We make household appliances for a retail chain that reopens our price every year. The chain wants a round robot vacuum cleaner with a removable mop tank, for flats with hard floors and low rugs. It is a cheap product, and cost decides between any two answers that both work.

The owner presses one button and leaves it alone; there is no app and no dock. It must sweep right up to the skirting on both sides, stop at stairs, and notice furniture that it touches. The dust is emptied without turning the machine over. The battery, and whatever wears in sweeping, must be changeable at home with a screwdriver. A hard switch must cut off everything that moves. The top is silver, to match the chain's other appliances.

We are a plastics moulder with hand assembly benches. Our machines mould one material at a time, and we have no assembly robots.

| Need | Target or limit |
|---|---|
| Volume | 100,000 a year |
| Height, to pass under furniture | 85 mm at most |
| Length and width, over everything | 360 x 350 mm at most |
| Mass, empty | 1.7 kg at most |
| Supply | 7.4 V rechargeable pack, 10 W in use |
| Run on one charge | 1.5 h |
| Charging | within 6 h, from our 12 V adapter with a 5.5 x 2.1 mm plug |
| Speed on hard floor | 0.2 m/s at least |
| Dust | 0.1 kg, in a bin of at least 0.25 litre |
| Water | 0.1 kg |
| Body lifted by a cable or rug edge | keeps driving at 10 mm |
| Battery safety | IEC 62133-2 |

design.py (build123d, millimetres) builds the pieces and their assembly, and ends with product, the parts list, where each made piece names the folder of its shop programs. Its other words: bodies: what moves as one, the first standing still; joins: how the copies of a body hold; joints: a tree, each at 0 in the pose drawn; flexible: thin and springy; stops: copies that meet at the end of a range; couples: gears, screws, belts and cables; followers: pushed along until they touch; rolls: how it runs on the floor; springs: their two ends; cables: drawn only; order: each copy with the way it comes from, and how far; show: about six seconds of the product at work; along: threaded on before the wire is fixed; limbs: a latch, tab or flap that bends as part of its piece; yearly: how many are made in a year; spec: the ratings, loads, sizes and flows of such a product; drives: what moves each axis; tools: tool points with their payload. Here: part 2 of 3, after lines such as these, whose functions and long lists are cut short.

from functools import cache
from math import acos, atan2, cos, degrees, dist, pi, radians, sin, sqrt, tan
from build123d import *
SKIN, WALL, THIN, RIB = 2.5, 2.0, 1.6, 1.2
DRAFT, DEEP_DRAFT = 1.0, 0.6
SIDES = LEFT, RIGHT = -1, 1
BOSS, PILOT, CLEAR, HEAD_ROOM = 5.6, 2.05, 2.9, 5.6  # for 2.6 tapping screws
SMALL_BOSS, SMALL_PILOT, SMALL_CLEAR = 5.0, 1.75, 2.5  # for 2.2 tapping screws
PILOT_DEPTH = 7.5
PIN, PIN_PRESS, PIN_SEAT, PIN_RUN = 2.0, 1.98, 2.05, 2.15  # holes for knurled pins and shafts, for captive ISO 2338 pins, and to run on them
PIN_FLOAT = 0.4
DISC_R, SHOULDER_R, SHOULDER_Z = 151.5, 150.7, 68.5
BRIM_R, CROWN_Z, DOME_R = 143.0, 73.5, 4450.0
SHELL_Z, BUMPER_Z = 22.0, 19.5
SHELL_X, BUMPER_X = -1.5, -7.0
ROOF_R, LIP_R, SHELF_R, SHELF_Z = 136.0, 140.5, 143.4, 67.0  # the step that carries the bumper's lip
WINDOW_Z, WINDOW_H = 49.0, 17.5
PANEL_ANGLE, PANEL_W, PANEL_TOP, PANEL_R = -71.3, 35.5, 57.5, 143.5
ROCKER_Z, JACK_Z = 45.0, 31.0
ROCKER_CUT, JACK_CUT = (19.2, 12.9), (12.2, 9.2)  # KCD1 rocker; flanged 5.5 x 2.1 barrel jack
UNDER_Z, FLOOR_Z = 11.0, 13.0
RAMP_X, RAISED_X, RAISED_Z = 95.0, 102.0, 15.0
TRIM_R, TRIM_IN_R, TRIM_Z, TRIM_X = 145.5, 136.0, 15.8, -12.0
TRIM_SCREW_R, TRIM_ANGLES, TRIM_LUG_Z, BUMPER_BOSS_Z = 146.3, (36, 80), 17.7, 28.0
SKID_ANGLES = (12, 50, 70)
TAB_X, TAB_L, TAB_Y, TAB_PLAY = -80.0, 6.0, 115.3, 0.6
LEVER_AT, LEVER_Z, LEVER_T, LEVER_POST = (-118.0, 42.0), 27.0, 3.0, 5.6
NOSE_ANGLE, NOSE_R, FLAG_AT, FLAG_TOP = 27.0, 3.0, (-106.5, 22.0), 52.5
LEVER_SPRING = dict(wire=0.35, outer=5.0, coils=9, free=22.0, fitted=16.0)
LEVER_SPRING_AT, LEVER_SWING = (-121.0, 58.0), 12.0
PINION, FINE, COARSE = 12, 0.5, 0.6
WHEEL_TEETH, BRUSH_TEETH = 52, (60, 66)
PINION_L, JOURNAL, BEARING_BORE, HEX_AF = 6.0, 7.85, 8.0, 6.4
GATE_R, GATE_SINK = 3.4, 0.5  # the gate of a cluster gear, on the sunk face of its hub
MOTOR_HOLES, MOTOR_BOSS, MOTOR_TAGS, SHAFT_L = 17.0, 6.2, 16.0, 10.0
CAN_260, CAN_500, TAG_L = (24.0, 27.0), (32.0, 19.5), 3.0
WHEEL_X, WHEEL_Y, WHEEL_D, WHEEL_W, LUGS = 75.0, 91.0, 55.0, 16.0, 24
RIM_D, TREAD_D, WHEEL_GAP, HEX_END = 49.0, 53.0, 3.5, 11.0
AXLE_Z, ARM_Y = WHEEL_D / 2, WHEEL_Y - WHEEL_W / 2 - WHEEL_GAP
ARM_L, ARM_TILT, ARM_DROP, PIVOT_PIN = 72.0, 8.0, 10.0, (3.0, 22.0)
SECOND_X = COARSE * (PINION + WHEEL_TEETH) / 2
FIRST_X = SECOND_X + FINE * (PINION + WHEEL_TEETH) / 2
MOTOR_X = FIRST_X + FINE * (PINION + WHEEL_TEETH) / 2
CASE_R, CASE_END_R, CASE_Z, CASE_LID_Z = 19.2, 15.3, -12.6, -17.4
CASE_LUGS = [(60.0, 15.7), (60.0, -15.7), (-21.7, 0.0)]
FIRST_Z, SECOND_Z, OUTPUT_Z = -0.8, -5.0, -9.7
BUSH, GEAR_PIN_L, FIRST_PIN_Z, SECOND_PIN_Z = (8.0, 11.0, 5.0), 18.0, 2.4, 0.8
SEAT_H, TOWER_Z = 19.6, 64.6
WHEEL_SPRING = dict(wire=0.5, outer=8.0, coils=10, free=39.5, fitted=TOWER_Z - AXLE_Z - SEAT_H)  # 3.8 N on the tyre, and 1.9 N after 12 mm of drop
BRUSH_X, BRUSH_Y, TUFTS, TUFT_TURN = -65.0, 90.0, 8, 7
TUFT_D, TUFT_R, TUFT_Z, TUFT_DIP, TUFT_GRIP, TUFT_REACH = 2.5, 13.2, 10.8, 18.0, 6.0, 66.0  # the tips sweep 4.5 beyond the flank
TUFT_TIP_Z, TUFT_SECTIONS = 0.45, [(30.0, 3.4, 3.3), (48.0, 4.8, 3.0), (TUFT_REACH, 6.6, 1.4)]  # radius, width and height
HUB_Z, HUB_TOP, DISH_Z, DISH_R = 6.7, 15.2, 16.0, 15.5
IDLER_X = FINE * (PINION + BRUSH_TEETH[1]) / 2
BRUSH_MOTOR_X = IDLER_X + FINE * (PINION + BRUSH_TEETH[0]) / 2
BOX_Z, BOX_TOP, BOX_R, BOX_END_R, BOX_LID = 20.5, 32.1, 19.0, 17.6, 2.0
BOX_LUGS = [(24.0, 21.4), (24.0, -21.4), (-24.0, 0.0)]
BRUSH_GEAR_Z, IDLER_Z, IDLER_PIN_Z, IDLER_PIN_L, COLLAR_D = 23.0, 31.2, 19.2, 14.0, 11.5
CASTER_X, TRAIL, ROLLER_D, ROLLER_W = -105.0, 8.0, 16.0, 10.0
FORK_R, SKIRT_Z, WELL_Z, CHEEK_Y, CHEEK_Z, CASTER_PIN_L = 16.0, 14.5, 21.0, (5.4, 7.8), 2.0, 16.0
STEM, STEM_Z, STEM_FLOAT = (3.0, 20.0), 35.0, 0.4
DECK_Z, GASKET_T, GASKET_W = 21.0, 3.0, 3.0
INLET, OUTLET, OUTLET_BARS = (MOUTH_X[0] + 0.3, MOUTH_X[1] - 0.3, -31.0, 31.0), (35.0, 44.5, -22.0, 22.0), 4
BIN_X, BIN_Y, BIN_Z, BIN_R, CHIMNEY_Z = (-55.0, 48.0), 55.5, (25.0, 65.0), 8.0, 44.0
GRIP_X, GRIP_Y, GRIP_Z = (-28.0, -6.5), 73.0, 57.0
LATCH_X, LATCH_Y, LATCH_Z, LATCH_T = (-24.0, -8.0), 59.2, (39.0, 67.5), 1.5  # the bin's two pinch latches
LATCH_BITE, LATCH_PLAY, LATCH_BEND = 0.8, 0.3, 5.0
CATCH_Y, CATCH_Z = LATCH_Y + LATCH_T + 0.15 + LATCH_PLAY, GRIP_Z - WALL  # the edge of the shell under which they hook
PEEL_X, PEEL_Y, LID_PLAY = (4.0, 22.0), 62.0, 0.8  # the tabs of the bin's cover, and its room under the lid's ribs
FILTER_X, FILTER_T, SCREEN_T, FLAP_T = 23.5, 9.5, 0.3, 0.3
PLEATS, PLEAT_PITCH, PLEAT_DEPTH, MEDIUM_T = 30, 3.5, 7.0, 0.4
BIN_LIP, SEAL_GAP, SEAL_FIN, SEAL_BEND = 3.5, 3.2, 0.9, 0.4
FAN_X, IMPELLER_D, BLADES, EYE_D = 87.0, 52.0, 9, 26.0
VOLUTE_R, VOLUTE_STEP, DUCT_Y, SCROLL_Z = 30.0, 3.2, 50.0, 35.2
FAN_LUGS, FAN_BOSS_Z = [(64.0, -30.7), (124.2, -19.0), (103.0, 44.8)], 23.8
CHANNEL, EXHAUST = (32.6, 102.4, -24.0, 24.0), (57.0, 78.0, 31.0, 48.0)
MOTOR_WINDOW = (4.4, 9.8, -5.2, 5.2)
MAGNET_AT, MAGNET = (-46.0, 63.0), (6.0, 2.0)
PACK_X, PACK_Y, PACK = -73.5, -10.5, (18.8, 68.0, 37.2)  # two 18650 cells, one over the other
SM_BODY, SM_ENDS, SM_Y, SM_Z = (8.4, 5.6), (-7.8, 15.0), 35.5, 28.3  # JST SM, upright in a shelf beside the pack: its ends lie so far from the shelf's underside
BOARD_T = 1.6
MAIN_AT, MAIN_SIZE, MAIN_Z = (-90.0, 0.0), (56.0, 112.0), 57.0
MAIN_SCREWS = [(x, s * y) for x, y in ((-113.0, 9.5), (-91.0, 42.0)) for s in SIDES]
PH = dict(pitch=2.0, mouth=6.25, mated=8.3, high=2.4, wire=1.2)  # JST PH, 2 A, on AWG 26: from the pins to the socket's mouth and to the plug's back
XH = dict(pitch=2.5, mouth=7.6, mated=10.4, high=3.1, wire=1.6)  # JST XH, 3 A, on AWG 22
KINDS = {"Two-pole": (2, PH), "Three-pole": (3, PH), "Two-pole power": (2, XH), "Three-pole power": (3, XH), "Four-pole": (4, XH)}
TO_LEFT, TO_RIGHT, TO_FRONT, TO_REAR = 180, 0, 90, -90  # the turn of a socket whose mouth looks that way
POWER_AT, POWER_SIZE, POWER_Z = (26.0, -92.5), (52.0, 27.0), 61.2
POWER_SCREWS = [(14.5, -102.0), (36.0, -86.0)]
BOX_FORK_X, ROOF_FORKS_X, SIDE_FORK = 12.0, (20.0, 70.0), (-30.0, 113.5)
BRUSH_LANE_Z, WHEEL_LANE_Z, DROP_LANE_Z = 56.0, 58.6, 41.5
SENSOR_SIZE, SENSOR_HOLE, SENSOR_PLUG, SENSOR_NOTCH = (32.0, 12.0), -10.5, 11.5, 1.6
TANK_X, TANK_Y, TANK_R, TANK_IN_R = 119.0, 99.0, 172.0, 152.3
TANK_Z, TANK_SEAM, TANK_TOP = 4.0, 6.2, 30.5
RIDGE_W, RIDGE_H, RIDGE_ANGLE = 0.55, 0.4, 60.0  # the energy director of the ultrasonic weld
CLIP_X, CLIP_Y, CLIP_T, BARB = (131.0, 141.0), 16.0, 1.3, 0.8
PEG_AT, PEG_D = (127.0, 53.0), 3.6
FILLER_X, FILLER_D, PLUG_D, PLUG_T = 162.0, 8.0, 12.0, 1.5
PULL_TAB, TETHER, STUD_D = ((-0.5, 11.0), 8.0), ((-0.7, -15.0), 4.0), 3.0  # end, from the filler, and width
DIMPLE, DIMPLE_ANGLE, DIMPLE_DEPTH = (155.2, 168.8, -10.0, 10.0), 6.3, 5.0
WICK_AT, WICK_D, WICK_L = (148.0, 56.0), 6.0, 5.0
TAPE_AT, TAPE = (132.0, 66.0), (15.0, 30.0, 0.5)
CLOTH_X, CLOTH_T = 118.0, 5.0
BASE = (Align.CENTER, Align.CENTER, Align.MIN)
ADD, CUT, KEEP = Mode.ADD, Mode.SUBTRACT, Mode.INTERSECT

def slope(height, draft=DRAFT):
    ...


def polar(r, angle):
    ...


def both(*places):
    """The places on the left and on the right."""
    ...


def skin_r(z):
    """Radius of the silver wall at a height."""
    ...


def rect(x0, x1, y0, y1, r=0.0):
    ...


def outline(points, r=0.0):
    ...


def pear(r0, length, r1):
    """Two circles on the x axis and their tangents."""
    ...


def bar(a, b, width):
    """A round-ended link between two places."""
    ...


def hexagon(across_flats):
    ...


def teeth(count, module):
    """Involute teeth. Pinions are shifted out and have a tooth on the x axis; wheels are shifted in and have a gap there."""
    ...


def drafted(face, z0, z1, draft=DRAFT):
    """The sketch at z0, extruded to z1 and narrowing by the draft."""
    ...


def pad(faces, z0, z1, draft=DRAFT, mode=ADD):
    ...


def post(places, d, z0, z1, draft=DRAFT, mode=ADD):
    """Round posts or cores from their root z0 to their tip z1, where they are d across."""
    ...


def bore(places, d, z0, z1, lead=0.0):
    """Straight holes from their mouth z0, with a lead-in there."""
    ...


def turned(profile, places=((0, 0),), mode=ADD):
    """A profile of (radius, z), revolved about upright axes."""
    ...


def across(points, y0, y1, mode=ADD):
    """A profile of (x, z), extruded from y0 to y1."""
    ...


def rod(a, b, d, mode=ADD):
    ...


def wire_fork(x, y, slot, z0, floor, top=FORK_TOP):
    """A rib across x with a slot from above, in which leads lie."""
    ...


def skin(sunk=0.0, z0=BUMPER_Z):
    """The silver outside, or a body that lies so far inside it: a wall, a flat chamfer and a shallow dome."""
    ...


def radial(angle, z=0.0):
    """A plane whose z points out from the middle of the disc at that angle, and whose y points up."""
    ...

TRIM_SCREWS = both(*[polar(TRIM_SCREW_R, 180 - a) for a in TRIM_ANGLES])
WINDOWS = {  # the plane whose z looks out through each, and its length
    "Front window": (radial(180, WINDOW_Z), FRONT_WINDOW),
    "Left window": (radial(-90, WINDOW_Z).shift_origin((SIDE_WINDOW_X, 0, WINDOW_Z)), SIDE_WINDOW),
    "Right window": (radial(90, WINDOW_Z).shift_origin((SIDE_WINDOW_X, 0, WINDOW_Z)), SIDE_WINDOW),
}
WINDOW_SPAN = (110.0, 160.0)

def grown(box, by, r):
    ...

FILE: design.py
# Bumper


def window_slot(length, grow=0.0):
    return bar((-(length - WINDOW_H) / 2, 0), ((length - WINDOW_H) / 2, 0), WINDOW_H + 2 * grow)


@cache
def make_bumper():
    with BuildPart() as inside:
        # Skids that rest on the shell's step, and bosses for the trim's screws
        pad([Rot(0, 0, s * (180 - a)) * rect(LIP_R + 0.3, DISC_R, -0.7, 0.7) for a in SKID_ANGLES for s in SIDES], CROWN_Z, SHELF_Z)
        post(TRIM_SCREWS, BOSS, BUMPER_BOSS_Z, BUMPER_Z, 0.5)
        pad([Rot(0, 0, s * (180 - a)) * rect(TRIM_SCREW_R, DISC_R, -2, 2) for a in TRIM_ANGLES for s in SIDES], BUMPER_BOSS_Z, BUMPER_Z)
        add(skin(1), mode=KEEP)
    with BuildPart() as bumper:
        add(skin())
        add(skin(SKIN), mode=CUT)
        post([(0, 0)], 2 * LIP_R, CROWN_Z + 1, SHELF_Z, mode=CUT)
        with BuildSketch(Plane.XZ) as side:
            add(outline([(-160, BUMPER_Z), (BUMPER_X - 0.5, BUMPER_Z), (BUMPER_X, SHOULDER_Z - 1), (BUMPER_X - 1, CROWN_Z), (-160, CROWN_Z)]))
            fillet(side.vertices().filter_by_position(Axis.X, -20, 0).sort_by(Axis.Y)[0], 1.5)
        extrude(amount=160, both=True, mode=KEEP)
        add(inside.part)
        bore(TRIM_SCREWS, PILOT, BUMPER_Z, BUMPER_Z + PILOT_DEPTH - 0.3, 0.3)
        add([plane * drafted(window_slot(length, 0.1), *WINDOW_SPAN, 0) for plane, length in WINDOWS.values()], mode=CUT)
    return bumper.part


def skin_from(plane, sunk=0.0):
    """The skin as a piece sees it whose coordinates are those of the plane."""
    return plane.to_local_coords(skin(sunk))


@cache
def make_window(name):
    """A tinted pane, flush with the bumper, with a flange behind it. Its z points the way that it looks."""
    plane, length = WINDOWS[name]
    with BuildPart() as flange:
        pad(window_slot(length, 2.2), *WINDOW_SPAN, 0)
        add(skin_from(plane, SKIN + 0.05), mode=KEEP)
    with BuildPart() as hollow:
        pad(window_slot(length, -1.8), *WINDOW_SPAN, 0)
        add(skin_from(plane, WALL), mode=KEEP)
    with BuildPart() as pane:
        pad(window_slot(length), *WINDOW_SPAN, 0)
        add(skin_from(plane), mode=KEEP)
        add(flange.part)
        add(skin_from(plane, SKIN + 1.35), mode=CUT)
        add(hollow.part, mode=CUT)
    return pane.part


@cache
def make_bumper_trim():
    """Black strip under the bumper. It hooks under the chassis's ledge, and its two tabs run in notches there."""
    r0, r1, top = TRIM_IN_R, TRIM_R, BUMPER_Z
    with BuildPart() as trim:
        turned([(r0 + 0.1, TRIM_Z - 3), (r1, TRIM_Z), (r1 + 0.1, top), (r1 - 1.7, top), (r1 - 1.8, TRIM_Z + 1.4), (r0 + 1.9, TRIM_Z - 0.5), (r0 + 1.8, top), (r0, top)])
        pad(rect(-160, TRIM_X, -160, 160), top, UNDER_Z, mode=KEEP)
        post(TRIM_SCREWS, 8.2, top, TRIM_Z - 0.4)
        pad([bar((x, y), (1.04 * x, 1.04 * y), HEAD_ROOM) for x, y in TRIM_SCREWS], UNDER_Z, TRIM_LUG_Z, mode=CUT)
        bore(TRIM_SCREWS, CLEAR, TRIM_LUG_Z, top)
        pad([rect(TAB_X - 0.05, TAB_X + TAB_L + 0.05, s * (TAB_Y - 0.05), s * (TAB_Y + 3.4)) for s in SIDES], TRIM_Z - 0.5, SHELL_Z + 1.5, DEEP_DRAFT)
    return trim.part


@cache
def make_lever(side=RIGHT):
    """Bumper lever about its pivot: a nose on the bumper, a tang for the spring, and a flag for the interrupter, which carbon black makes opaque to infrared."""
    here = lambda p: (p[0] - LEVER_AT[0], p[1] - LEVER_AT[1])
    z0, z1 = LEVER_Z, LEVER_Z + LEVER_T
    nose, flag, seat = here(polar(skin_r(z1) - SKIN - NOSE_R, 180 - NOSE_ANGLE)), here(FLAG_AT), here(LEVER_SPRING_AT)
    with BuildPart() as lever:
        pad([bar((0, 0), nose, 2 * NOSE_R), bar((0, 0), flag, 4.4), rect(seat[0] - 5, seat[0], seat[1] - 7, seat[1] + 3.4)], z0, z1, 0)
        post([(0, 0)], LEVER_POST + 3.8, z1, z0 - 2.9, 0)
        pad(rect(seat[0] - 1, seat[0] + 3, seat[1] - 1.5, seat[1] + 1.5, 0.6), z0 + 0.5, z1 - 0.5, 0)
        pad(rect(flag[0] - 2.1, flag[0] + 1.5, flag[1] - 1, flag[1] + 1), z1, FLAG_TOP, DEEP_DRAFT)
        bore([(0, 0)], LEVER_POST + 0.25, z0 - 2.9, z1, 0.3)
        if side == LEFT:
            mirror(about=Plane.XZ, mode=Mode.REPLACE)
    return lever.part


def make_left_lever():
    return make_lever(LEFT)


@cache
def make_switch_panel():
    """Black recess for the rocker and the jack. Its z points out of the flank, from the face that they sit on."""
    half, top, low, out = PANEL_W / 2, PANEL_TOP - 0.1, SHELL_Z, DISC_R - PANEL_R + 1
    with BuildPart() as panel:
        pad(rect(-half + 0.05, half - 0.05, low, top), -THIN, out, DEEP_DRAFT)
        add(skin_from(radial(90).offset(PANEL_R)), mode=KEEP)
        pad(rect(-half - 3, half + 3, low, top), -THIN, 0, 0)
        pad(rect(-half + 1.7, half - 1.7, low + 1.7, top - 1.7, 0.8), out, 0, 2, CUT)
        pad([rect(-w / 2, w / 2, z - h / 2, z + h / 2) for (w, h), z in ((ROCKER_CUT, ROCKER_Z), (JACK_CUT, JACK_Z))], -THIN, 0, 0, CUT)
    return panel.part


# Gears


def gear_wheel(count, module, z0, z1, hub_r):
    """A toothed rim on a thin web."""
    pad(teeth(count, module), z0, z1, 0)
    rim_r, web = module * (count / 2 - 1.55) - 1.4, (abs(z1 - z0) - THIN) / 2
    for face, way in ((min(z0, z1), 1), (max(z0, z1), -1)):
        turned([(hub_r, face), (rim_r, face), (rim_r - 0.1, face + way * web), (hub_r + 0.1, face + way * web)], mode=CUT)


def cluster(count, width, module, length):
    """A wheel and a pinion in one, free on a pin. z = 0 is the wheel's outer face; round the thrust boss the hub is sunk for the gate's scar."""
    with BuildPart() as gear:
        gear_wheel(count, FINE, 0, width, 4.2)
        pad(teeth(PINION, module), width, length, 0)
        post([(0, 0)], 9.0, 0, GATE_SINK, 0, CUT)
        post([(0, 0)], 4.8, GATE_SINK, -0.2, 0)
        bore([(0, 0)], PIN_RUN, -0.2, length, 0.2)
    return gear.part


@cache
def make_pinion():
    with BuildPart() as pinion:
        pad(teeth(PINION, FINE), 0, PINION_L, 0)
        bore([(0, 0)], PIN_PRESS, PINION_L, 0, 0.3)
    return pinion.part


@cache
def make_first_gear():
    return cluster(WHEEL_TEETH, 3.5, FINE, 8.7)


@cache
def make_second_gear():
    return cluster(WHEEL_TEETH, 4.0, COARSE, 10.0)


@cache
def make_brush_idler():
    return cluster(BRUSH_TEETH[0], 3.5, FINE, 8.3)


@cache
def make_axle_gear():
    """Last gear of a wheel unit, with its hollow shaft and the hexagon that drives the wheel."""
    here, back, shoulder = [(0, 0)], OUTPUT_Z - 5, WALL - BUSH[2] - 0.3
    with BuildPart() as gear:
        gear_wheel(WHEEL_TEETH, COARSE, back, OUTPUT_Z, 5.0)
        post(here, 9.6, OUTPUT_Z, shoulder)
        post(here, 9.6, back, CASE_LID_Z + 2, 0)
        turned([(0, CASE_LID_Z - 0.8), (JOURNAL / 2 - 0.4, CASE_LID_Z - 0.8), (JOURNAL / 2, CASE_LID_Z - 0.4), (JOURNAL / 2, WHEEL_GAP - 0.3), (JOURNAL / 2 - 0.2, WHEEL_GAP + 0.1), (0, WHEEL_GAP + 0.1)])
        pad(hexagon(HEX_AF), WHEEL_GAP + 0.1, HEX_END, 0.5)
        post(here, 4.2, CASE_LID_Z - 0.8, HEX_END - PILOT_DEPTH - THIN, mode=CUT)
        bore(here, PILOT, HEX_END, HEX_END - PILOT_DEPTH, 0.3)
    return gear.part


@cache
def make_brush_gear():
    """Last gear of a brush unit, with its shaft and the hexagon that drives the hub."""
    here, top, end = [(0, 0)], BRUSH_GEAR_Z + 4, HUB_Z + 1.8
    with BuildPart() as gear:
        gear_wheel(BRUSH_TEETH[1], FINE, BRUSH_GEAR_Z, top, 5.0)
        post(here, 9.8, BRUSH_GEAR_Z, BOX_Z + 2, 0)
        post(here, JOURNAL, BRUSH_GEAR_Z, HUB_TOP + 0.3, 0)
        pad(hexagon(HEX_AF), HUB_TOP + 0.3, end, 0.5)
        post(here, 7.0, top, BOX_TOP - 0.3)
        post(here, 5.85, top, BOX_TOP + BOX_LID, 0)
        post(here, 3.0, BOX_TOP + BOX_LID, end + PILOT_DEPTH + THIN, DEEP_DRAFT, CUT)
        bore(here, PILOT, end, end + PILOT_DEPTH, 0.3)
    return gear.part


# Wheel unit


def motor_seat(x, z0, z1):
    """Holes for a motor's boss and its two M2 screws."""
    bore([(x, 0)], MOTOR_BOSS + 0.15, z0, z1, 0.3)
    bore(both((x, MOTOR_HOLES / 2)), 2.2, z0, z1)


def case_lugs(width, places=CASE_LUGS, root=MOTOR_X):
    return [bar((x, y), (root, 0) if y else (0, 0), width) for x, y in places]


def neck():
    """The web from the motor's end of a gear case to its pivot."""
    return Pos(MOTOR_X, 0) * pear(CASE_END_R - 0.6, ARM_L - MOTOR_X, 3.9)


def case_lip(r0, length, r1, z0, z1):
    """The lip by which a lid laps into its case."""
    with BuildPart() as lip:
        pad(pear(r0 - THIN - 0.15, length, r1 - THIN - 0.15), z0, z1, 0)
        pad(pear(r0 - THIN - 1.1, length, r1 - THIN - 1.1), z0, z1, 0, CUT)
    return lip.part


@cache
def make_gear_case(side=RIGHT):
    """Outboard half of a wheel's gear case, which is also its swinging arm."""
    axle, first, second = [(0, 0)], [(FIRST_X, 0)], [(SECOND_X, 0)]
    level = Rot(0, 0, -ARM_TILT)
    with BuildPart() as case:
        pad(pear(CASE_R, MOTOR_X, CASE_END_R), CASE_Z, WALL)
        pad(case_lugs(SMALL_BOSS + 2 * slope(WALL - CASE_Z)), CASE_Z, WALL)
        post([(ARM_L, 0)], 7.2, CASE_Z, WALL)
        pad(rect(MOTOR_X, ARM_L, -2.1, 2.1), CASE_Z, WALL)
        pad(neck(), CASE_Z, CASE_Z + WALL)
        pad(level * rect(-5.5, 5.5, 0, SEAT_H), CASE_Z, WALL, DEEP_DRAFT)
        pad(level * bar((0, SEAT_H - 2), (0, SEAT_H + 1.8), 4.4), CASE_Z, CASE_Z + WALL, 0)
        pad(pear(CASE_R - THIN, MOTOR_X, CASE_END_R - THIN), CASE_Z, 0, mode=CUT)
        # Seats of the bush and of the gears' pins
        post(axle, BUSH[1] + 3.4, 0, WALL - BUSH[2])
        post(axle, BUSH[1] + 3.4, WALL, WALL + RIB)
        post(first, 4.6, 0, FIRST_Z + 0.4)
        post(first, 4.8, WALL, FIRST_PIN_Z + RIB)
        post(second, 4.2, 0, SECOND_Z + 0.4)
        bore(axle, BUSH[1] - 0.1, WALL - BUSH[2], WALL, 0.3)
        post(axle, BUSH[1] - 0.1, WALL - BUSH[2], WALL - 2.9, 2, CUT)
        post(axle, BUSH[0] + 0.8, WALL + RIB, WALL, 3, CUT)
        bore(first, PIN_SEAT, FIRST_Z + 0.4, FIRST_PIN_Z, 0.2)
        bore(second, PIN_SEAT, SECOND_Z + 0.4, SECOND_PIN_Z, 0.2)
        motor_seat(MOTOR_X, WALL, 0)
        bore(CASE_LUGS, SMALL_PILOT, CASE_Z, CASE_Z + 5.5, 0.3)
        post(CASE_LUGS, 2.2, WALL, CASE_Z + 5.5 + RIB, mode=CUT)
        bore([(ARM_L, 0)], PIVOT_PIN[0] + 0.05, WALL, CASE_Z, 0.3)
        post([(ARM_L, 0)], PIVOT_PIN[0] + 0.05, CASE_Z, WALL - 3, mode=CUT)
        if side == LEFT:
            mirror(about=Plane.XZ, mode=Mode.REPLACE)
    return case.part


def make_left_gear_case():
    return make_gear_case(LEFT)


@cache
def make_gear_case_lid():
    floor, first, second = CASE_LID_Z + 1.8, [(FIRST_X, 0)], [(SECOND_X, 0)]
    with BuildPart() as lid:
        pad(pear(CASE_R, MOTOR_X, CASE_END_R), CASE_Z, CASE_LID_Z)
        pad([*case_lugs(SMALL_BOSS + 0.3), neck()], CASE_Z, CASE_Z - WALL)
        add(case_lip(CASE_R, MOTOR_X, CASE_END_R, CASE_Z, CASE_Z + RIB))
        pad(pear(CASE_R - THIN - 1.1, MOTOR_X, CASE_END_R - THIN - 1.1), CASE_Z, floor, mode=CUT)
        post(first, 4.6, floor, FIRST_Z - 8.9)
        post(second, 4.6, floor, SECOND_Z - 10.2)
        post(second, 4.8, CASE_LID_Z, SECOND_PIN_Z - GEAR_PIN_L - PIN_FLOAT - 1)
        post([(0, 0)], BEARING_BORE + 3.4, CASE_LID_Z, CASE_LID_Z - 1)
        bore([(0, 0)], BEARING_BORE + 0.1, floor, CASE_LID_Z - 1, 0.3)
        bore(first, PIN_SEAT, FIRST_Z - 8.9, FIRST_PIN_Z - GEAR_PIN_L - PIN_FLOAT, 0.3)
        bore(second, PIN_SEAT, SECOND_Z - 10.2, SECOND_PIN_Z - GEAR_PIN_L - PIN_FLOAT, 0.3)
        bore(CASE_LUGS, SMALL_CLEAR, CASE_Z, CASE_Z - WALL)
        bore([(ARM_L, 0)], PIVOT_PIN[0] + 0.05, CASE_Z - WALL, CASE_Z, 0.3)
    return lid.part


def rim_keys(grow=0.0):
    return [Rot(0, 0, 60 * k) * rect(RIM_D / 2 - 1, RIM_D / 2 + 0.6 + grow, -1 - grow, 1 + grow) for k in range(6)]


@cache
def make_wheel():
    """Dished wheel; z is that of the arm."""
    here, z0, z1, r = [(0, 0)], WHEEL_GAP, WHEEL_GAP + WHEEL_W, RIM_D / 2
    with BuildPart() as wheel:
        turned([(r - 1.8, z0), (r + 1.4, z0), (r + 1.35, z0 + RIB), (r, z0 + RIB), (r - 0.15, z1 - 0.6), (r - 0.7, z1), (0, z1), (0, z1 - 1.8), (r - 1.95, z1 - 1.8)])
        pad(rim_keys(), z0 + RIB, z1 - 3, DEEP_DRAFT)
        post(here, 10.4, z1 - 1, z0 + 0.3)
        pad([Rot(0, 0, 60 * k + 30) * rect(4.5, r - 1, -0.65, 0.65) for k in range(6)], z1 - 1, z0 + 7, DEEP_DRAFT)
        pad(hexagon(HEX_AF + 0.15), z0 + 0.3, HEX_END, 0.5, CUT)
        post(here, HEAD_ROOM + 0.8, z1, HEX_END + WALL, mode=CUT)
        bore(here, CLEAR, HEX_END, HEX_END + WALL)
    return wheel.part


@cache
def make_tyre():
    """Lugged tyre, stretched onto the rim and keyed to it."""
    z0, z1, r = WHEEL_GAP + RIB, WHEEL_GAP + WHEEL_W, RIM_D / 2
    with BuildPart() as tyre:
        turned([(r - 0.55, z0), (WHEEL_D / 2 - 0.5, z0), (WHEEL_D / 2, z0 + 0.8), (WHEEL_D / 2, z1 - 1.2), (WHEEL_D / 2 - 0.9, z1), (r - 0.7, z1)])
        pad([Rot(0, 0, 360 / LUGS * (k + 0.5) - ARM_TILT) * outline([(TREAD_D / 2, -0.9), (WHEEL_D / 2 + 1, -1.7), (WHEEL_D / 2 + 1, 1.7), (TREAD_D / 2, 0.9)]) for k in range(LUGS)], z0, z1, 0, CUT)
        pad(rim_keys(0.05), z0, z1 - 2.8, DEEP_DRAFT, CUT)
    return tyre.part


# Brush unit; x runs from the brush to its motor


@cache
def make_brush_case():
    here, idler, floor = [(0, 0)], [(IDLER_X, 0)], BOX_Z + 1.8
    with BuildPart() as case:
        pad(pear(BOX_R, BRUSH_MOTOR_X, BOX_END_R), BOX_TOP, BOX_Z)
        pad(case_lugs(7, BOX_LUGS, BOX_LUGS[0][0]), BOX_TOP, BOX_TOP - WALL)
        pad(pear(BOX_R - THIN, BRUSH_MOTOR_X, BOX_END_R - THIN), BOX_TOP, floor, mode=CUT)
        post(here, COLLAR_D - 0.1, BOX_Z, DISH_Z)
        post(idler, 4.6, floor, IDLER_Z - 8.5)
        post(idler, 4.8, BOX_Z, IDLER_PIN_Z - RIB)
        bore(here, BEARING_BORE + 0.1, floor, DISH_Z, 0.3)
        post(here, BEARING_BORE + 0.1, floor, DISH_Z + 2.8, mode=CUT)
        bore(idler, PIN_SEAT, IDLER_Z - 8.5, IDLER_PIN_Z - 0.3, 0.2)
        bore(BOX_LUGS, CLEAR, BOX_TOP, BOX_TOP - WALL)
    return case.part


@cache
def make_brush_case_lid():
    """It carries the motor, and a fork for all the leads that run rearward on its side."""
    idler, top = [(IDLER_X, 0)], BOX_TOP + BOX_LID
    with BuildPart() as lid:
        pad(pear(BOX_R, BRUSH_MOTOR_X, BOX_END_R), BOX_TOP, top)
        pad(case_lugs(7, BOX_LUGS, BOX_LUGS[0][0]), BOX_TOP, top)
        add(case_lip(BOX_R, BRUSH_MOTOR_X, BOX_END_R, BOX_TOP - RIB, BOX_TOP))
        add(wire_fork(BOX_FORK_X, 0, 4 * XH["pitch"], top, BRUSH_LANE_Z - 1))
        post(idler, 4.6, BOX_TOP, IDLER_Z + 0.4)
        bore([(0, 0)], 6.1, BOX_TOP, top, 0.3)
        bore(idler, PIN_SEAT, IDLER_Z + 0.4, IDLER_PIN_Z + IDLER_PIN_L, 0.3)
        motor_seat(BRUSH_MOTOR_X, top, BOX_TOP)
        bore(BOX_LUGS, CLEAR, BOX_TOP, top)
    return lid.part


def tuft_axis(along):
    """The place (radius, z) on a tuft's root, so far out from the hub's rim."""
    return TUFT_R + along * cos(radians(TUFT_DIP)), TUFT_Z - along * sin(radians(TUFT_DIP))


@cache
def make_hub_blank():
    """The brush's hub as moulded: a flared disc with a round pocket between each two tufts."""
    here, lean = [(0, 0)], tan(radians(TUFT_DIP))
    rim = lambda z, sunk=0.0: (TUFT_R - sunk + (z - TUFT_Z) * lean, z)
    top = TUFT_Z + 2.6
    with BuildPart() as hub:
        turned([(0, HUB_Z), (5.4, HUB_Z), (5.6, HUB_Z + 2.8), rim(HUB_Z + 1.4), rim(top), (5.4, top + 1.6), (5.3, HUB_TOP), (0, HUB_TOP)])
        post([polar(9.9, 360 / TUFTS * (k + 0.5)) for k in range(TUFTS)], 3.2, HUB_TOP, TUFT_Z - 0.4, 2, CUT)
        pad(hexagon(HEX_AF + 0.15), HUB_TOP, HUB_Z + 1.8, 0.5, CUT)
        bore(here, CLEAR, HUB_Z, HUB_Z + 1.8)
    return hub.part


@cache
def make_brush_hub():
    with BuildPart() as hub:
        add(make_hub_blank())
        (r0, z0), (r1, z1) = tuft_axis(1), tuft_axis(-TUFT_GRIP)
        for k in range(TUFTS):
            rod((*polar(r0, 360 / TUFTS * k), z0), (*polar(r1, 360 / TUFTS * k), z1), TUFT_D, CUT)
    return hub.part


@cache
def make_tuft():
    """A bundle of nylon bristles that fans out."""
    (r0, z0), (r1, z1) = tuft_axis(-TUFT_GRIP + 0.2), tuft_axis(1)
    way = Vector(r1 - r0, 0, z1 - z0)
    free = lambda r: TUFT_Z - (r - TUFT_R) * tan(radians(TUFT_DIP))
    bent = lambda u: (TUFT_TIP_Z - free(TUFT_REACH)) * u * u * (3 - u) / 2
    rows = [(r1, z1, 3.0, 2.8), *((r, free(r) + bent((r - TUFT_R) / (TUFT_REACH - TUFT_R)), w, h) for r, w, h in TUFT_SECTIONS)]
    with BuildPart() as tuft:
        for r, z, w, h in rows:
            with BuildSketch(Plane(origin=(r, 0, z), x_dir=(0, 1, 0), z_dir=way)):
                Ellipse(w / 2, h / 2)
        loft()
        pad([outline([(TUFT_REACH - 14, 0.7 * y - 0.05), (TUFT_REACH + 1, y - 0.3), (TUFT_REACH + 1, y + 0.3), (TUFT_REACH - 14, 0.7 * y + 0.05)]) for y in (-1.6, 0, 1.6)], -1, 8, 0, CUT)
        rod((r0, 0, z0), (r1, 0, z1), TUFT_D + 0.09)
    return tuft.part


# Caster


@cache
def make_caster_fork():
    """It swivels with its steel stem, and bears on a small collar. The skirt stays inside the well, and the cheeks ramp a sill down to the roller."""
    here, top, axle_z, end = [(0, 0)], WELL_Z - 0.6, ROLLER_D / 2, FORK_R - 2.4
    with BuildPart() as cheeks:
        pad([rect(-FORK_R, FORK_R, s * (CHEEK_Y[0] - 0.1), s * (CHEEK_Y[1] + 0.1)) for s in SIDES], top - 1, CHEEK_Z - 0.5, DEEP_DRAFT)
        with BuildSketch(Plane.XZ):
            add(outline([(-end, top), (0.2 - end, UNDER_Z + 1), (TRAIL - 5, CHEEK_Z), (TRAIL + 2, CHEEK_Z), (end - 0.25, 6), (end, top)], 2))
        extrude(amount=10, both=True, mode=KEEP)
    with BuildPart() as fork:
        turned([(0, top), (FORK_R, top), (FORK_R - 0.1, SKIRT_Z), (FORK_R - 1.5, SKIRT_Z), (FORK_R - 1.6, top - WALL), (0, top - WALL)])
        add(cheeks.part)
        post(here, STEM[0] + 2.2, top, WELL_Z)
        post(here, STEM[0] + 2.8, top - WALL, SKIRT_Z + 0.5)
        bore(here, STEM[0] - PIN + PIN_PRESS, WELL_Z, SKIRT_Z, 0.3)
        rod((TRAIL, -10, axle_z), (TRAIL, 10, axle_z), PIN_PRESS, CUT)
    return fork.part


@cache
def make_caster_roller():
    """Barrel-shaped roller about z, cored from both ends."""
    r, w = ROLLER_D / 2, ROLLER_W / 2
    with BuildPart() as roller:
        with BuildSketch(Plane.XZ):
            with BuildLine():
                ThreePointArc((r - 1.2, -w), (r, 0), (r - 1.2, w))
                Polyline((r - 1.2, w), (PIN_RUN / 2, w), (PIN_RUN / 2, -w), (r - 1.2, -w))
            make_face()
        revolve(axis=Axis.Z)
        for s in SIDES:
            turned([(2.7, s * w), (5.5, s * w), (5.4, s * 0.9), (2.8, s * 0.9)], mode=CUT)
    return roller.part


# Fan, about the impeller's axis


def volute(grow=0.0):
    """Three arcs that widen from the tongue, and the duct over the exhaust port."""
    s, r = VOLUTE_STEP / 2, [VOLUTE_R + k * VOLUTE_STEP + grow for k in range(4)]
    left, top = -s - r[0], DUCT_Y + grow
    with BuildSketch() as plan:
        with BuildLine():
            CenterArc((s, -s), r[1], 180, 90)
            CenterArc((s, s), r[2], 270, 90)
            bend = CenterArc((-s, s), r[3], 0, 50)
            corner = (bend @ 1) + (bend % 1) * ((top - (bend @ 1).Y) / (bend % 1).Y)
            Polyline(bend @ 1, corner, (left, top), (left, -s))
        make_face()
        fillet(plan.vertices().group_by(Axis.Y)[-1], 4 + grow)
    return plan.face()


def fan_lugs():
    return [(x - FAN_X, y) for x, y in FAN_LUGS]


def at_fan(box):
    return box[0] - FAN_X, box[1] - FAN_X, box[2], box[3]


@cache
def make_fan_base():
    """Covers the chassis's channels: the bin's outlet with its guard bars, the impeller's eye and the exhaust port pass through it."""
    z0, z1 = DECK_Z, DECK_Z + WALL
    with BuildPart() as base:
        pad([volute(THIN), grown(at_fan(CHANNEL), 2.4, 5)], z0, z1, 0)
        post(fan_lugs(), 9.4, z0, z1, 0)
        pad([rect(CHANNEL[0] - FAN_X + 16, -16, s * (CHANNEL[3] - 1.4), s * (CHANNEL[3] - 0.2)) for s in SIDES], z0, z0 - 1.5)
        turned([(0, z0), (EYE_D / 2 + 1.2, z0), (EYE_D / 2, z0 + 1), (EYE_D / 2, z1), (0, z1)], mode=CUT)
        pad([rect(*at_fan(OUTLET), 1), rect(*at_fan(EXHAUST), 2)], z0, z1, 0, CUT)
        bars = [OUTLET[2] + (k + 1) * (OUTLET[3] - OUTLET[2]) / (OUTLET_BARS + 1) for k in range(OUTLET_BARS)]
        pad([rect(*at_fan((OUTLET[0] - 1, OUTLET[1] + 1, y - RIB / 2, y + RIB / 2))) for y in bars], z0, z1, 0)
        bore(fan_lugs(), BOSS + 0.4, z0, z1, 0.3)
    return base.part


@cache
def make_scroll():
    """Through two windows in its roof, which the motor closes, the fan's air washes and cools the motor's steel face."""
    z0, s = DECK_Z + WALL, VOLUTE_STEP / 2
    with BuildSketch() as tongue:
        with BuildLine(mode=Mode.PRIVATE):
            arc = CenterArc((-s, -s), VOLUTE_R + THIN / 2 - 0.15, 118, 58)
        SlotArc(arc, THIN + 0.2)
    with BuildPart() as scroll:
        pad(volute(THIN), z0, SCROLL_Z + WALL)
        post(fan_lugs(), 9, z0, FAN_BOSS_Z + WALL)
        pad(volute(), z0, SCROLL_Z, mode=CUT)
        pad(tongue.face(), SCROLL_Z, z0)
        bore(fan_lugs(), BOSS + 0.3, z0, FAN_BOSS_Z)
        bore(fan_lugs(), CLEAR, z0, FAN_BOSS_Z + WALL)
        motor_seat(0, SCROLL_Z + WALL, SCROLL_Z)
        pad([Rot(0, 0, a) * rect(*MOTOR_WINDOW, 2) for a in (0, 180)], SCROLL_Z, SCROLL_Z + WALL, 0, CUT)
    return scroll.part


@cache
def make_impeller():
    """Backward-curved blades under a disc; it turns anticlockwise, seen from above."""
    r, low, disc = IMPELLER_D / 2, DECK_Z + WALL + 0.8, SCROLL_Z - 3.7
    with BuildSketch() as blade:
        with BuildLine(mode=Mode.PRIVATE):
            arc = ThreePointArc(polar(EYE_D / 2 - 2, 0), polar(0.7 * r, -28), polar(r - 0.8, -50))
        SlotArc(arc, RIB + 0.15)
    with BuildPart() as impeller:
        turned([(0, disc + 1.5), (r - 0.05, disc + 1.5), (r, disc), (4, disc), (2.8, disc - 1.2), (2.6, disc - 5), (0, disc - 5)])
        pad([Rot(0, 0, 360 / BLADES * k) * blade.face() for k in range(BLADES)], disc, low, 1.2)
        bore([(0, 0)], PIN_PRESS, disc + 1.5, disc - 5, 0.3)
    return impeller.part


# Dust bin


def bin_plan(sunk=0.0, z=BIN_Z[1]):
    sunk += slope(BIN_Z[1] - z)
    return grown((*BIN_X, -BIN_Y, BIN_Y), -sunk, BIN_R - sunk)


FLAP_PORT = (INLET[0] + 0.2, *INLET[1:])


def latch_profile():
    """A pinch latch and its root on the bin's wall: (y, z)."""
    (z0, z1), y0, y1, barb_z = LATCH_Z, LATCH_Y, LATCH_Y + LATCH_T, CATCH_Z - LATCH_PLAY
    back, tip, wall = CATCH_Y - LATCH_PLAY, CATCH_Y + LATCH_BITE, BIN_Y - 1.2
    return [
        (wall, z0 - WALL), (y1 - 0.8, z0 - WALL), (y1, z0 - RIB), (back, barb_z - 3.5), (tip, barb_z - 0.6), (tip, barb_z), (back, barb_z), (back - 0.12, z1),
        (y0 + 0.4, z1), (y0, z0 + 0.6), (y0 - 0.6, z0), (BIN_Y + 0.3, z0), (BIN_Y, BIN_Z[1]), (wall, BIN_Z[1]),
    ]

@cache
def make_bin():
    """Dust enters by a chimney in front; the air leaves through the filter and a port in the floor behind it.
    Two latches hold it down on its gaskets; they lie in the finger recesses, and let go as it is gripped."""
    z0, z1 = BIN_Z
    with BuildPart() as inside:
        pad(rect(BIN_X[0], INLET[1] + 1.7, INLET[2] - 1.7, INLET[3] + 1.7, 2), z0 + 1, CHIMNEY_Z)
        for x in (FILTER_X - 1.05, FILTER_X + FILTER_T + 1.05):
            pad([rect(x - 0.9, x + 0.9, s * (BIN_Y - 4.6), s * (BIN_Y + 2)) for s in SIDES], z0 + 1, z1 - BIN_LIP - 0.5, DEEP_DRAFT)
            pad(rect(x - 0.7, x + 0.7, -BIN_Y, BIN_Y), z0 + 1, z0 + THIN + 2)
        pad(bin_plan(0.8), z1, z0, mode=KEEP)
    with BuildPart() as latches:
        with BuildSketch(Plane.YZ.offset(LATCH_X[0])):
            add([outline([(s * y, z) for y, z in latch_profile()]) for s in SIDES])
        extrude(amount=LATCH_X[1] - LATCH_X[0], dir=(1, 0, 0))
        pad(rect(*LATCH_X, -GRIP_Y, GRIP_Y), LATCH_Z[1], z0, DEEP_DRAFT, KEEP)
    with BuildPart() as box:
        pad(bin_plan(), z1, z0)
        add(latches.part)
        pad(bin_plan(THIN), z1, z0 + THIN, mode=CUT)
        add(inside.part)
        pad(rect(INLET[0] - 1.1, INLET[1] + 0.3, INLET[2] - 0.3, INLET[3] + 0.3, 1), z0, CHIMNEY_Z - THIN, mode=CUT)
        pad(rect(FLAP_PORT[0], FLAP_PORT[1] - 0.3, FLAP_PORT[2] + 0.3, FLAP_PORT[3] - 0.3, 1), CHIMNEY_Z - THIN, CHIMNEY_Z, 0, CUT)
        pad(rect(*OUTLET, 1), z0, z0 + THIN, 0, CUT)
    return box.part


@cache
def make_bin_cover():
    """Its lip carries the seal; a cross rib closes the gap over the filter. It is peeled off by either tab;
    turned half round, the tabs land on the latches, so that it doesn't seat and the lid doesn't shut."""
    z, lip, rib_x = BIN_Z[1], THIN + SEAL_GAP, FILTER_X + FILTER_T / 2
    with BuildPart() as cover:
        pad(bin_plan(lip), z, z - BIN_LIP)
        pad(bin_plan(lip + 1.3), z - BIN_LIP, z, mode=CUT)
        pad(rect(rib_x - 0.7, rib_x + 0.7, lip + 0.6 - BIN_Y, BIN_Y - lip - 0.6), z, z - BIN_LIP)
        pad([bin_plan(), rect(*PEEL_X, -PEEL_Y, PEEL_Y, 2)], z, z + THIN)
    return cover.part


@cache
def make_bin_seal():
    """A lip seal: the bin's wall bends its fin in, and the suction presses it home. About 10 N pull the cover off."""
    z, tip, lip = BIN_Z[1], THIN - SEAL_BEND, THIN + SEAL_GAP
    with BuildPart() as seal:
        pad(bin_plan(tip), z - 0.4, z - 1, 0)
        pad(bin_plan(tip), z - 1, z - BIN_LIP, 22)
        pad(bin_plan(tip + SEAL_FIN), z - 0.4, z - BIN_LIP + SEAL_FIN, 20, CUT)
        pad(bin_plan(lip - SEAL_FIN), z - BIN_LIP, z)
        pad(bin_plan(lip), z, z - BIN_LIP, mode=CUT)
    return seal.part


def filter_plan(sunk=0.0):
    """Across the bin: (y, z)."""
    z0, z1 = BIN_Z[0] + THIN, BIN_Z[1] - BIN_LIP
    half = lambda z: BIN_Y - THIN - slope(BIN_Z[1] - z) - 0.15 - sunk
    return outline([(-half(z0), z0 + sunk), (half(z0), z0 + sunk), (half(z1), z1 - sunk), (-half(z1), z1 - sunk)], 0.5)


@cache
def make_filter_frame():
    """A rim, and a lattice on the clean side, z = 0."""
    with BuildPart() as frame:
        pad(filter_plan(), 0, FILTER_T - SCREEN_T, DEEP_DRAFT)
        pad(filter_plan(1.7), FILTER_T - SCREEN_T, THIN, DEEP_DRAFT, CUT)
        mid, width = (BIN_Z[0] + THIN + BIN_Z[1] - BIN_LIP) / 2, 23.2
        pad([rect(y - width / 2, y + width / 2, mid + s * 0.9, mid + s * 14.5, 1) for y in (25 * k - 37.5 for k in range(4)) for s in SIDES], 0, THIN, 0, CUT)
    return frame.part


@cache
def make_filter():
    """A pleated pack of 130 cm2, potted into its frame."""
    folds = [((k - PLEATS) * PLEAT_PITCH / 2, k % 2 * (PLEAT_DEPTH - 4 * MEDIUM_T)) for k in range(2 * PLEATS + 1)]
    with BuildPart() as pack:
        across([*folds, *((x, z + 4 * MEDIUM_T) for x, z in folds[::-1])], *BIN_Z)
        pad(filter_plan(1.85), 0, PLEAT_DEPTH, 0, KEEP)
    return pack.part


@cache
def make_filter_screen():
    """Nylon mesh that keeps fluff and hair out of the pleats."""
    with BuildPart() as mesh:
        pad(filter_plan(0.3), 0, SCREEN_T, 0)
    return mesh.part


@cache
def make_flap():
    """Nitrile rubber sheet, 50 Shore A, that lifts in the draught and keeps the dust in; it is glued along its front edge only."""
    with BuildPart() as flap:
        pad(rect(BIN_X[0] + 2.2, INLET[1] + 1.2, INLET[2] - 1, INLET[3] + 1, 1), 0, FLAP_T, 0)
    return flap.part


def gasket(port):
    with BuildPart() as ring:
        pad(grown(port, GASKET_W + 0.1, 3), 0, GASKET_T, 0)
        pad(rect(*port, 1), 0, GASKET_T, 0, CUT)
    return ring.part


@cache
def make_inlet_gasket():
    return gasket(INLET)


@cache
def make_outlet_gasket():
    return gasket(OUTLET)


@cache
def make_battery_pad():
    with BuildPart() as foam:
        pad(rect(-7, 7, -25, 25, 2), 0, 2, 0)
    return foam.part


# Mop tank


def tank_plan(sunk=0.0, front=TANK_X):
    with BuildSketch() as plan:
        Circle(TANK_R - sunk)
        add(rect(front + sunk, 200, -TANK_Y + sunk, TANK_Y - sunk), mode=KEEP)
        fillet(plan.vertices(), 5 - sunk)
    return plan.face()


def clip_bays(grow):
    return [rect(TANK_X - 20, CLIP_X[1] + 1.5 + grow, s * (CLIP_Y - 4.5 - grow), s * (CLIP_Y + 4.5 + grow), 1 + grow) for s in SIDES]


def tank_body(sunk):
    """A shallow tongue under the chassis, and a high rim behind the shell."""
    with BuildPart() as body:
        pad(tank_plan(sunk), TANK_SEAM, TANK_TOP - sunk)
        fillet(body.edges().group_by(Axis.Z)[-1], 2.2 - sunk)
        turned([(0, RAISED_Z - sunk), (TANK_IN_R - 3 + 0.4 * sunk, RAISED_Z - sunk), (TANK_IN_R - 0.2 + sunk, RAISED_Z + 2.8 - 0.4 * sunk), (TANK_IN_R + sunk, TANK_TOP), (0, TANK_TOP)], mode=CUT)
        pad(clip_bays(sunk), RAISED_Z + 1, TANK_SEAM, mode=CUT)
    return body.part


def plug_plan(grow=0.0):
    """The fill plug's cap, pull tab and tether, about the filler."""
    with BuildSketch() as plan:
        Circle(PLUG_D / 2 + grow)
        add([bar((0, 0), end, width + 2 * grow) for end, width in (PULL_TAB, TETHER)])
        with Locations(TETHER[0]):
            Circle(STUD_D + grow)
    return plan.face()


@cache
def make_tank():
    """The fill plug lies flush in its top, with the pull tab over a dimple for a fingertip."""
    filler, stud, seat = [(FILLER_X, 0)], [(FILLER_X + TETHER[0][0], TETHER[0][1])], TANK_TOP - PLUG_T
    turn = Rot(0, 0, DIMPLE_ANGLE)
    with BuildPart() as under:
        pad(Pos(FILLER_X, 0) * plug_plan(1.9), TANK_TOP - 1, seat - THIN, 0)
        pad(turn * rect(TANK_IN_R - 2, TANK_R + 2, DIMPLE[2] - THIN, DIMPLE[3] + THIN), TANK_TOP - 1, TANK_TOP - DIMPLE_DEPTH - THIN)
        post(filler, FILLER_D + 3, TANK_TOP - 1, seat - 4)
        post(stud, STUD_D + 3, TANK_TOP - 1, seat - 3.5 - RIB)
        add(tank_body(THIN / 2), mode=KEEP)
    with BuildPart() as tank:
        add(tank_body(0))
        add(tank_body(THIN), mode=CUT)
        add(under.part)
        post(both(PEG_AT), PEG_D - 0.2, RAISED_Z, RAISED_Z + 2.8, 2)
        pad(Pos(FILLER_X, 0) * plug_plan(0.3), TANK_TOP, seat, 0, CUT)
        pad(turn * rect(*DIMPLE, 3), TANK_TOP, TANK_TOP - DIMPLE_DEPTH, 3, CUT)
        bore(filler, FILLER_D, seat, seat - 4, 0.4)
        bore(stud, STUD_D, seat, seat - 3.5, 0.3)
    return tank.part


def seam_plan(sunk):
    with BuildSketch() as plan:
        add(tank_plan(sunk))
        add(clip_bays(sunk), mode=CUT)
    return plan.face()


@cache
def make_tank_base():
    """Welded under the tank, along a ridge that melts into the tank's rim; it carries two clips that face each other and let go at a firm pull, the wicks and the hook tapes."""
    catch = RAISED_Z + WALL
    clip = [(0, TANK_SEAM), (CLIP_T + 0.2, TANK_SEAM), (CLIP_T - 0.1, catch + 3.6), (0.3, catch + 3.6), (-BARB, catch + 1.1), (-BARB, catch + 0.6), (0.1, catch - 0.12)]
    with BuildPart() as lip:
        pad(tank_plan(THIN + 0.15), TANK_SEAM, TANK_SEAM + 1.2, 0)
        pad([tank_plan(THIN + 1.25), *clip_bays(THIN + 0.4)], TANK_SEAM, TANK_SEAM + 1.2, 0, CUT)
        pad(rect(TANK_X - 1, TANK_X + 4, -CLIP_Y, CLIP_Y), TANK_SEAM, TANK_SEAM + 1.2, 0, CUT)
    with BuildPart() as ridge:
        pad(seam_plan((THIN - RIDGE_W) / 2), TANK_SEAM, TANK_SEAM + RIDGE_H, RIDGE_ANGLE / 2)
        pad(seam_plan((THIN + RIDGE_W) / 2 - slope(RIDGE_H, RIDGE_ANGLE / 2)), TANK_SEAM + RIDGE_H, TANK_SEAM, RIDGE_ANGLE / 2, CUT)
    with BuildPart() as base:
        pad(tank_plan(), TANK_Z, TANK_SEAM, 0)
        add([lip.part, ridge.part])
        pad([rect(TANK_X - 20, CLIP_X[1] + 0.6, s * (CLIP_Y - 3), s * CLIP_Y) for s in SIDES], TANK_Z, TANK_SEAM, 0, CUT)
        for s in SIDES:
            with BuildSketch(Plane.YZ.offset(CLIP_X[0])):
                add(outline([(s * (CLIP_Y + y), z) for y, z in clip]))
            extrude(amount=CLIP_X[1] - CLIP_X[0], dir=(1, 0, 0))
        post(both(WICK_AT), WICK_D + 2.6, TANK_SEAM, TANK_Z + WICK_L - 0.5)
        post(both(WICK_AT), WICK_D - 0.5, TANK_Z, TANK_Z + WICK_L - 0.5, mode=CUT)
        pad([Pos(x, y) * rect(-TAPE[0] / 2 - 0.3, TAPE[0] / 2 + 0.3, -TAPE[1] / 2 - 0.3, TAPE[1] / 2 + 0.3, 1) for x, y in both(TAPE_AT)], TANK_Z, TANK_Z + 2 * TAPE[2], mode=CUT)
    return base.part


@cache
def make_fill_plug():
    """Hollow bung with a pull tab, a tether to a stud, and a pinhole that lets air in as the water drips out."""
    r, stud = FILLER_D / 2 + 0.2, STUD_D / 2 + 0.2
    with BuildPart() as plug:
        pad(plug_plan(), 0, PLUG_T, 0)
        turned([(r, 0), (r, -3.4), (r - 0.6, -4), (r - 1.3, -4), (r - 1.4, 0)])
        turned([(0, 0), (stud, 0), (stud, -2.6), (stud - 0.5, -3.2), (0, -3.2)], [TETHER[0]])
        bore([(0, 0)], 1.3, 0, PLUG_T)
    return plug.part


@cache
def make_wick():
    with BuildPart() as wick:
        post([(0, 0)], WICK_D, 0, WICK_L, 0)
    return wick.part


@cache
def make_cloth():
    """Thicker than the gap under the tank, so that it bears on the floor."""
    with BuildPart() as cloth:
        pad(tank_plan(-1, CLOTH_X + 1), 0, CLOTH_T, 0)
    return cloth.part


# Boards and springs


def board(size, holes):
    with BuildPart() as plate:
        pad(rect(-size[0] / 2, size[0] / 2, -size[1] / 2, size[1] / 2, 2), 0, BOARD_T, 0)
        bore(holes, CLEAR, 0, BOARD_T)
    return plate.part


def on_board(at, places):
    return [(x - at[0], y - at[1]) for x, y in places]


@cache
def make_main_board():
    return board(MAIN_SIZE, on_board(MAIN_AT, MAIN_SCREWS))


@cache
def make_power_board():
    return board(POWER_SIZE, on_board(POWER_AT, POWER_SCREWS))


@cache
def make_sensor_board():
    """The outline of the drop and wall sensors, with a notch for the key on the chassis."""
    with BuildPart() as plate:
        add(board(SENSOR_SIZE, [(SENSOR_HOLE, 0)]))
        pad(rect(-SENSOR_SIZE[0], -SENSOR_SIZE[0] / 2 + SENSOR_NOTCH, -1, 1, 0.6), 0, BOARD_T, 0, CUT)
    return plate.part


def coil(wire, outer, fitted, **_):
    with BuildPart() as spring:
        turned([(outer / 2 - wire, 0), (outer / 2, 0), (outer / 2, fitted), (outer / 2 - wire, fitted)])
    return spring.part


def make_wheel_spring():
    return coil(**WHEEL_SPRING)


def make_lever_spring():
    return coil(**LEVER_SPRING)


# Bought parts


def tapping_screw(d, length):
    head, high = 1.9 * d, 0.83 * d
    with BuildPart() as screw:
        turned([(0, -length), (0.1 * d, -length), (d / 2, 0.8 * d - length), (d / 2, 0), (head / 2, 0), (head / 2, 0.58 * high), (head / 3, high), (0, high)])
        pad([rect(-0.45 * d, 0.45 * d, -0.12 * d, 0.12 * d), rect(-0.12 * d, 0.12 * d, -0.45 * d, 0.45 * d)], high, 0.4 * high, 0, CUT)
    return screw.part


def make_flange_screw():
    with BuildPart() as screw:
        add(tapping_screw(2.6, 8))
        post([(0, 0)], 8, 0, 0.7, 0)
    return screw.part


def make_motor_screw():
    with BuildPart() as screw:
        turned([(0, -4), (0.75, -4), (1, -3.76), (1, 0), (2, 0), (2, 0.7), (1.2, 1.6), (0, 1.6)])
        pad([rect(-0.9, 0.9, -0.25, 0.25), rect(-0.25, 0.25, -0.9, 0.9)], 1.6, 0.7, 0, CUT)
    return screw.part


def dowel(d, length):
    with BuildPart() as pin:
        turned([(0, 0), (0.4 * d, 0), (d / 2, 0.1 * d), (d / 2, length - 0.1 * d), (0.4 * d, length), (0, length)])
    return pin.part


def make_caster_stem():
    """A headed pin, knurled at its tip."""
    r, length = STEM[0] / 2, STEM[1]
    with BuildPart() as stem:
        turned([(0, -length), (r - 0.3, -length), (r, 0.5 - length), (r, 0), (2 * r, 0), (2 * r, 1), (0, 1)])
    return stem.part


def sleeve(inner, outer, length):
    with BuildPart() as ring:
        turned([(inner / 2, 0), (outer / 2, 0), (outer / 2, length), (inner / 2, length)])
    return ring.part


def motor_can(d, length):
    """A brushed motor's case, with its two solder tags. The face is at z = 0, and the shaft points to +z."""
    with BuildPart() as can:
        turned([(0, 1.6), (MOTOR_BOSS / 2, 1.6), (MOTOR_BOSS / 2, 0), (d / 2 - 0.8, 0), (d / 2, -0.8), (d / 2, -length), (4, -length), (3.6, -length - 1.5), (0, -length - 1.5)])
        pad([rect(s * MOTOR_TAGS / 2 - 0.25, s * MOTOR_TAGS / 2 + 0.25, -1, 1) for s in SIDES], -length, -length - TAG_L, 0)
        bore([(0, 0)], PIN + 0.06, 1.6, -length)
        bore(both((0, MOTOR_HOLES / 2)), 2, 0, -3.5)
    return can.part


def make_wheel_motor():
    """With an end board on its tags, which carries a suppression capacitor and the socket."""
    with BuildPart() as motor:
        add(motor_can(*CAN_260))
        post([(0, 0)], CAN_260[0] - 1, -CAN_260[1], -CAN_260[1] - BOARD_T, 0)
    return motor.part


def motor_shaft(d, length):
    with BuildPart() as shaft:
        turned([(0, -length + 0.1), (PIN / 2, -length + 0.1), (PIN / 2, SHAFT_L - 0.3), (PIN / 2 - 0.3, SHAFT_L), (0, SHAFT_L)])
    return shaft.part


def make_battery():
    with BuildPart() as pack:
        with BuildSketch(Plane.XZ):
            with Locations((0, PACK[2] / 2)):
                RectangleRounded(PACK[0], PACK[2], 7)
        extrude(amount=PACK[1] / 2, both=True)
    return pack.part


def make_rocker_body():
    """KCD1: bezel 21 x 15 on the panel's face, z = 0; two tabs behind."""
    w, h = ROCKER_CUT[0] / 2 - 0.1, ROCKER_CUT[1] / 2 - 0.1
    with BuildPart() as body:
        pad(rect(-10.5, 10.5, -7.5, 7.5, 0.8), 0, 2, 12)
        pad(rect(-w, w, -h, h), 0, -11, 0)
        pad([rect(x - 0.4, x + 0.4, -2.4, 2.4) for x in (-3.5, 3.5)], -11, -17, 0)
        for s in SIDES:
            across([(s * w, -THIN - 0.05), (s * (w + 0.6), -THIN - 0.05), (s * w, -7)], -3, 3)
        pad(rect(-8.2, 8.2, -5.3, 5.3, 0.5), 2, -5, 0, CUT)
        rod((0, -h, 0), (0, h, 0), 2.1, CUT)
    return body.part


def make_rocker_key():
    with BuildPart() as key:
        with BuildSketch(Plane.XZ):
            with BuildLine():
                Polyline((-7.6, 2.4), (-5.6, -5), (-1, -3), (6.6, -2.2), (7.5, 1.4), (5.8, 5.8))
                ThreePointArc((5.8, 5.8), (-0.6, 3.2), (-7.6, 2.4))
            make_face()
        extrude(amount=5.1, both=True)
        rod((0, -6.2, 0), (0, 6.2, 0), 2)
    return key.part


def make_jack():
    """5.5 x 2.1 barrel jack with an oblong flange, snapped into the panel."""
    w, h = JACK_CUT[0] / 2 - 0.1, JACK_CUT[1] / 2 - 0.1
    with BuildPart() as jack:
        pad(rect(-8.5, 8.5, -6, 6, 0.6), 0, 1.6)
        pad(rect(-w, w, -h, h), 0, -11, 0)
        pad([rect(x - 0.25, x + 0.25, -1.2, 1.2) for x in (-3.5, 3.5)], -11, -15, 0)
        for s in SIDES:
            across([(s * w, -THIN - 0.05), (s * (w + 0.6), -THIN - 0.05), (s * w, -6)], -2, 2)
        bore([(0, 0)], 6, 1.6, -8, 0.3)
        turned([(0, -8), (1, -8), (1, -0.2), (0.5, 0.4), (0, 0.4)])
    return jack.part


def make_interrupter():
    """ITR9608: the slot opens toward -z, and the beam crosses it along y."""
    with BuildPart() as fork:
        pad(rect(-3.2, 3.2, -6.5, 6.5), 0, -10.8, 0)
        pad(rect(-4, 4, -2.6, 2.6), -2.8, -11, 0, CUT)
    return fork.part


def socket(poles, series=PH, upright=False):
    """JST PH or XH header over the middle of its pins. Its mouth looks along +y, or up."""
    w, mouth, top = series["pitch"] * (poles / 2 + 0.48), series["mouth"], 2 * series["high"]
    with BuildPart() as header:
        pad(rect(-w, w, -2.25, 2.25) if upright else rect(-w, w, -1.35, mouth), 0, 6 if upright else top, 0)
        pad(rect(-w + 0.5, w - 0.5, -1.75, 1.75) if upright else rect(-w + 0.5, w - 0.5, 1.4, mouth), 1.15 if upright else 0.65, 6 if upright else top - 0.65, 0, CUT)
        pad(rect(-1, 1, 1.5, 2.5) if upright else rect(-1, 1, 2.5, mouth), 2.25 if upright else top - 0.8, 7, 0, CUT)
    return header.part


def plug(poles, series=PH):
    """Its housing with a key, as it sits in a socket whose mouth looks along +y."""
    w, back, top = series["pitch"] * (poles / 2 + 0.48) - 0.55, series["mated"], 2 * series["high"]
    with BuildPart() as housing:
        pad([rect(-w, w, 1.4, back), rect(-w - 0.5, w + 0.5, back - 1, back)], 0.7, top - 0.7, 0)
        pad(rect(-0.9, 0.9, 2.6, back), top - 0.7, top - 0.1, 0)
    return housing.part


def make_battery_socket():
    """JST SM housing with a panel lock. The shelf's underside is at z = 0, and the mouth looks along -z."""
    w, h = SM_BODY[0] / 2, SM_BODY[1] / 2
    with BuildPart() as housing:
        pad(rect(-w, w, -h, h), -1.5, SM_ENDS[1], 0)
        pad(rect(-w - 1.3, w + 1.3, -h, h), 1.85, 2.85, 0)
        for s in SIDES:
            across([(s * w, -0.05), (s * (w + 0.7), -0.05), (s * w, -1.5)], -1.5, 1.5)
        pad(rect(0.6 - w, w - 0.6, 0.6 - h, h - 0.6), -1.5, 6, 0, CUT)
    return housing.part


def make_battery_plug():
    """Its mate on the pack's lead, with its latch."""
    w, h = SM_BODY[0] / 2, SM_BODY[1] / 2
    with BuildPart() as housing:
        pad(rect(0.65 - w, w - 0.65, 0.65 - h, h - 0.65), -1.5, 6, 0)
        pad(rect(-w, w, -h, h), SM_ENDS[0], -1.5, 0)
        pad(rect(-1.5, 1.5, h, h + 1.5), SM_ENDS[0] + 1.5, -1.5, 0)
    return housing.part


def make_tape():
    with BuildPart() as tape:
        Box(*TAPE, align=BASE)
    return tape.part


def make_magnet():
    with BuildPart() as magnet:
        post([(0, 0)], MAGNET[0], 0, MAGNET[1], 0)
    return magnet.part


# Places


def at_edge(middle, size, z, plugs):
    """Kind and place of each socket, with its mouth at the edge of a board."""
    places = {}
    for name, (kind, edge, along) in plugs.items():
        x, y = (m + way * (s / 2 - KINDS[kind][1]["mouth"]) for m, way, s in zip(middle, polar(1, edge + 90), size))
        places[name] = kind, Pos(*((along, y) if edge in (TO_LEFT, TO_RIGHT) else (x, along)), z + BOARD_T) * Rot(0, 0, edge)
    return places


FLIP = Rot(180, 0, 0)
NAME = {LEFT: "left", RIGHT: "right"}
ARMS = {s: Plane((WHEEL_X, s * ARM_Y, AXLE_Z), x_dir=(-cos(radians(ARM_TILT)), 0, sin(radians(ARM_TILT))), z_dir=(0, s, 0)).location for s in SIDES}
BOXES = {s: Pos(BRUSH_X, s * BRUSH_Y) for s in SIDES}
HUBS = {s: BOXES[s] * Rot(0, 0, -s * TUFT_TURN * 360 / BRUSH_TEETH[1]) for s in SIDES}
WHEEL_MOTORS = {s: ARMS[s] * Pos(MOTOR_X, 0, WALL) * FLIP for s in SIDES}
BRUSH_MOTORS = {s: BOXES[s] * Pos(BRUSH_MOTOR_X, 0, BOX_TOP + BOX_LID) * FLIP for s in SIDES}
FAN_MOTOR = Pos(FAN_X, 0, SCROLL_Z + WALL) * FLIP
PANEL = radial(PANEL_ANGLE).offset(PANEL_R).location
ROCKER, JACK = PANEL * Pos(0, ROCKER_Z), PANEL * Pos(0, JACK_Z)
BATTERY_LINK = Pos(PACK_X, SM_Y, SM_Z)
FILTER = Plane((FILTER_X + FILTER_T, 0, 0), x_dir=(0, -1, 0), z_dir=(-1, 0, 0)).location
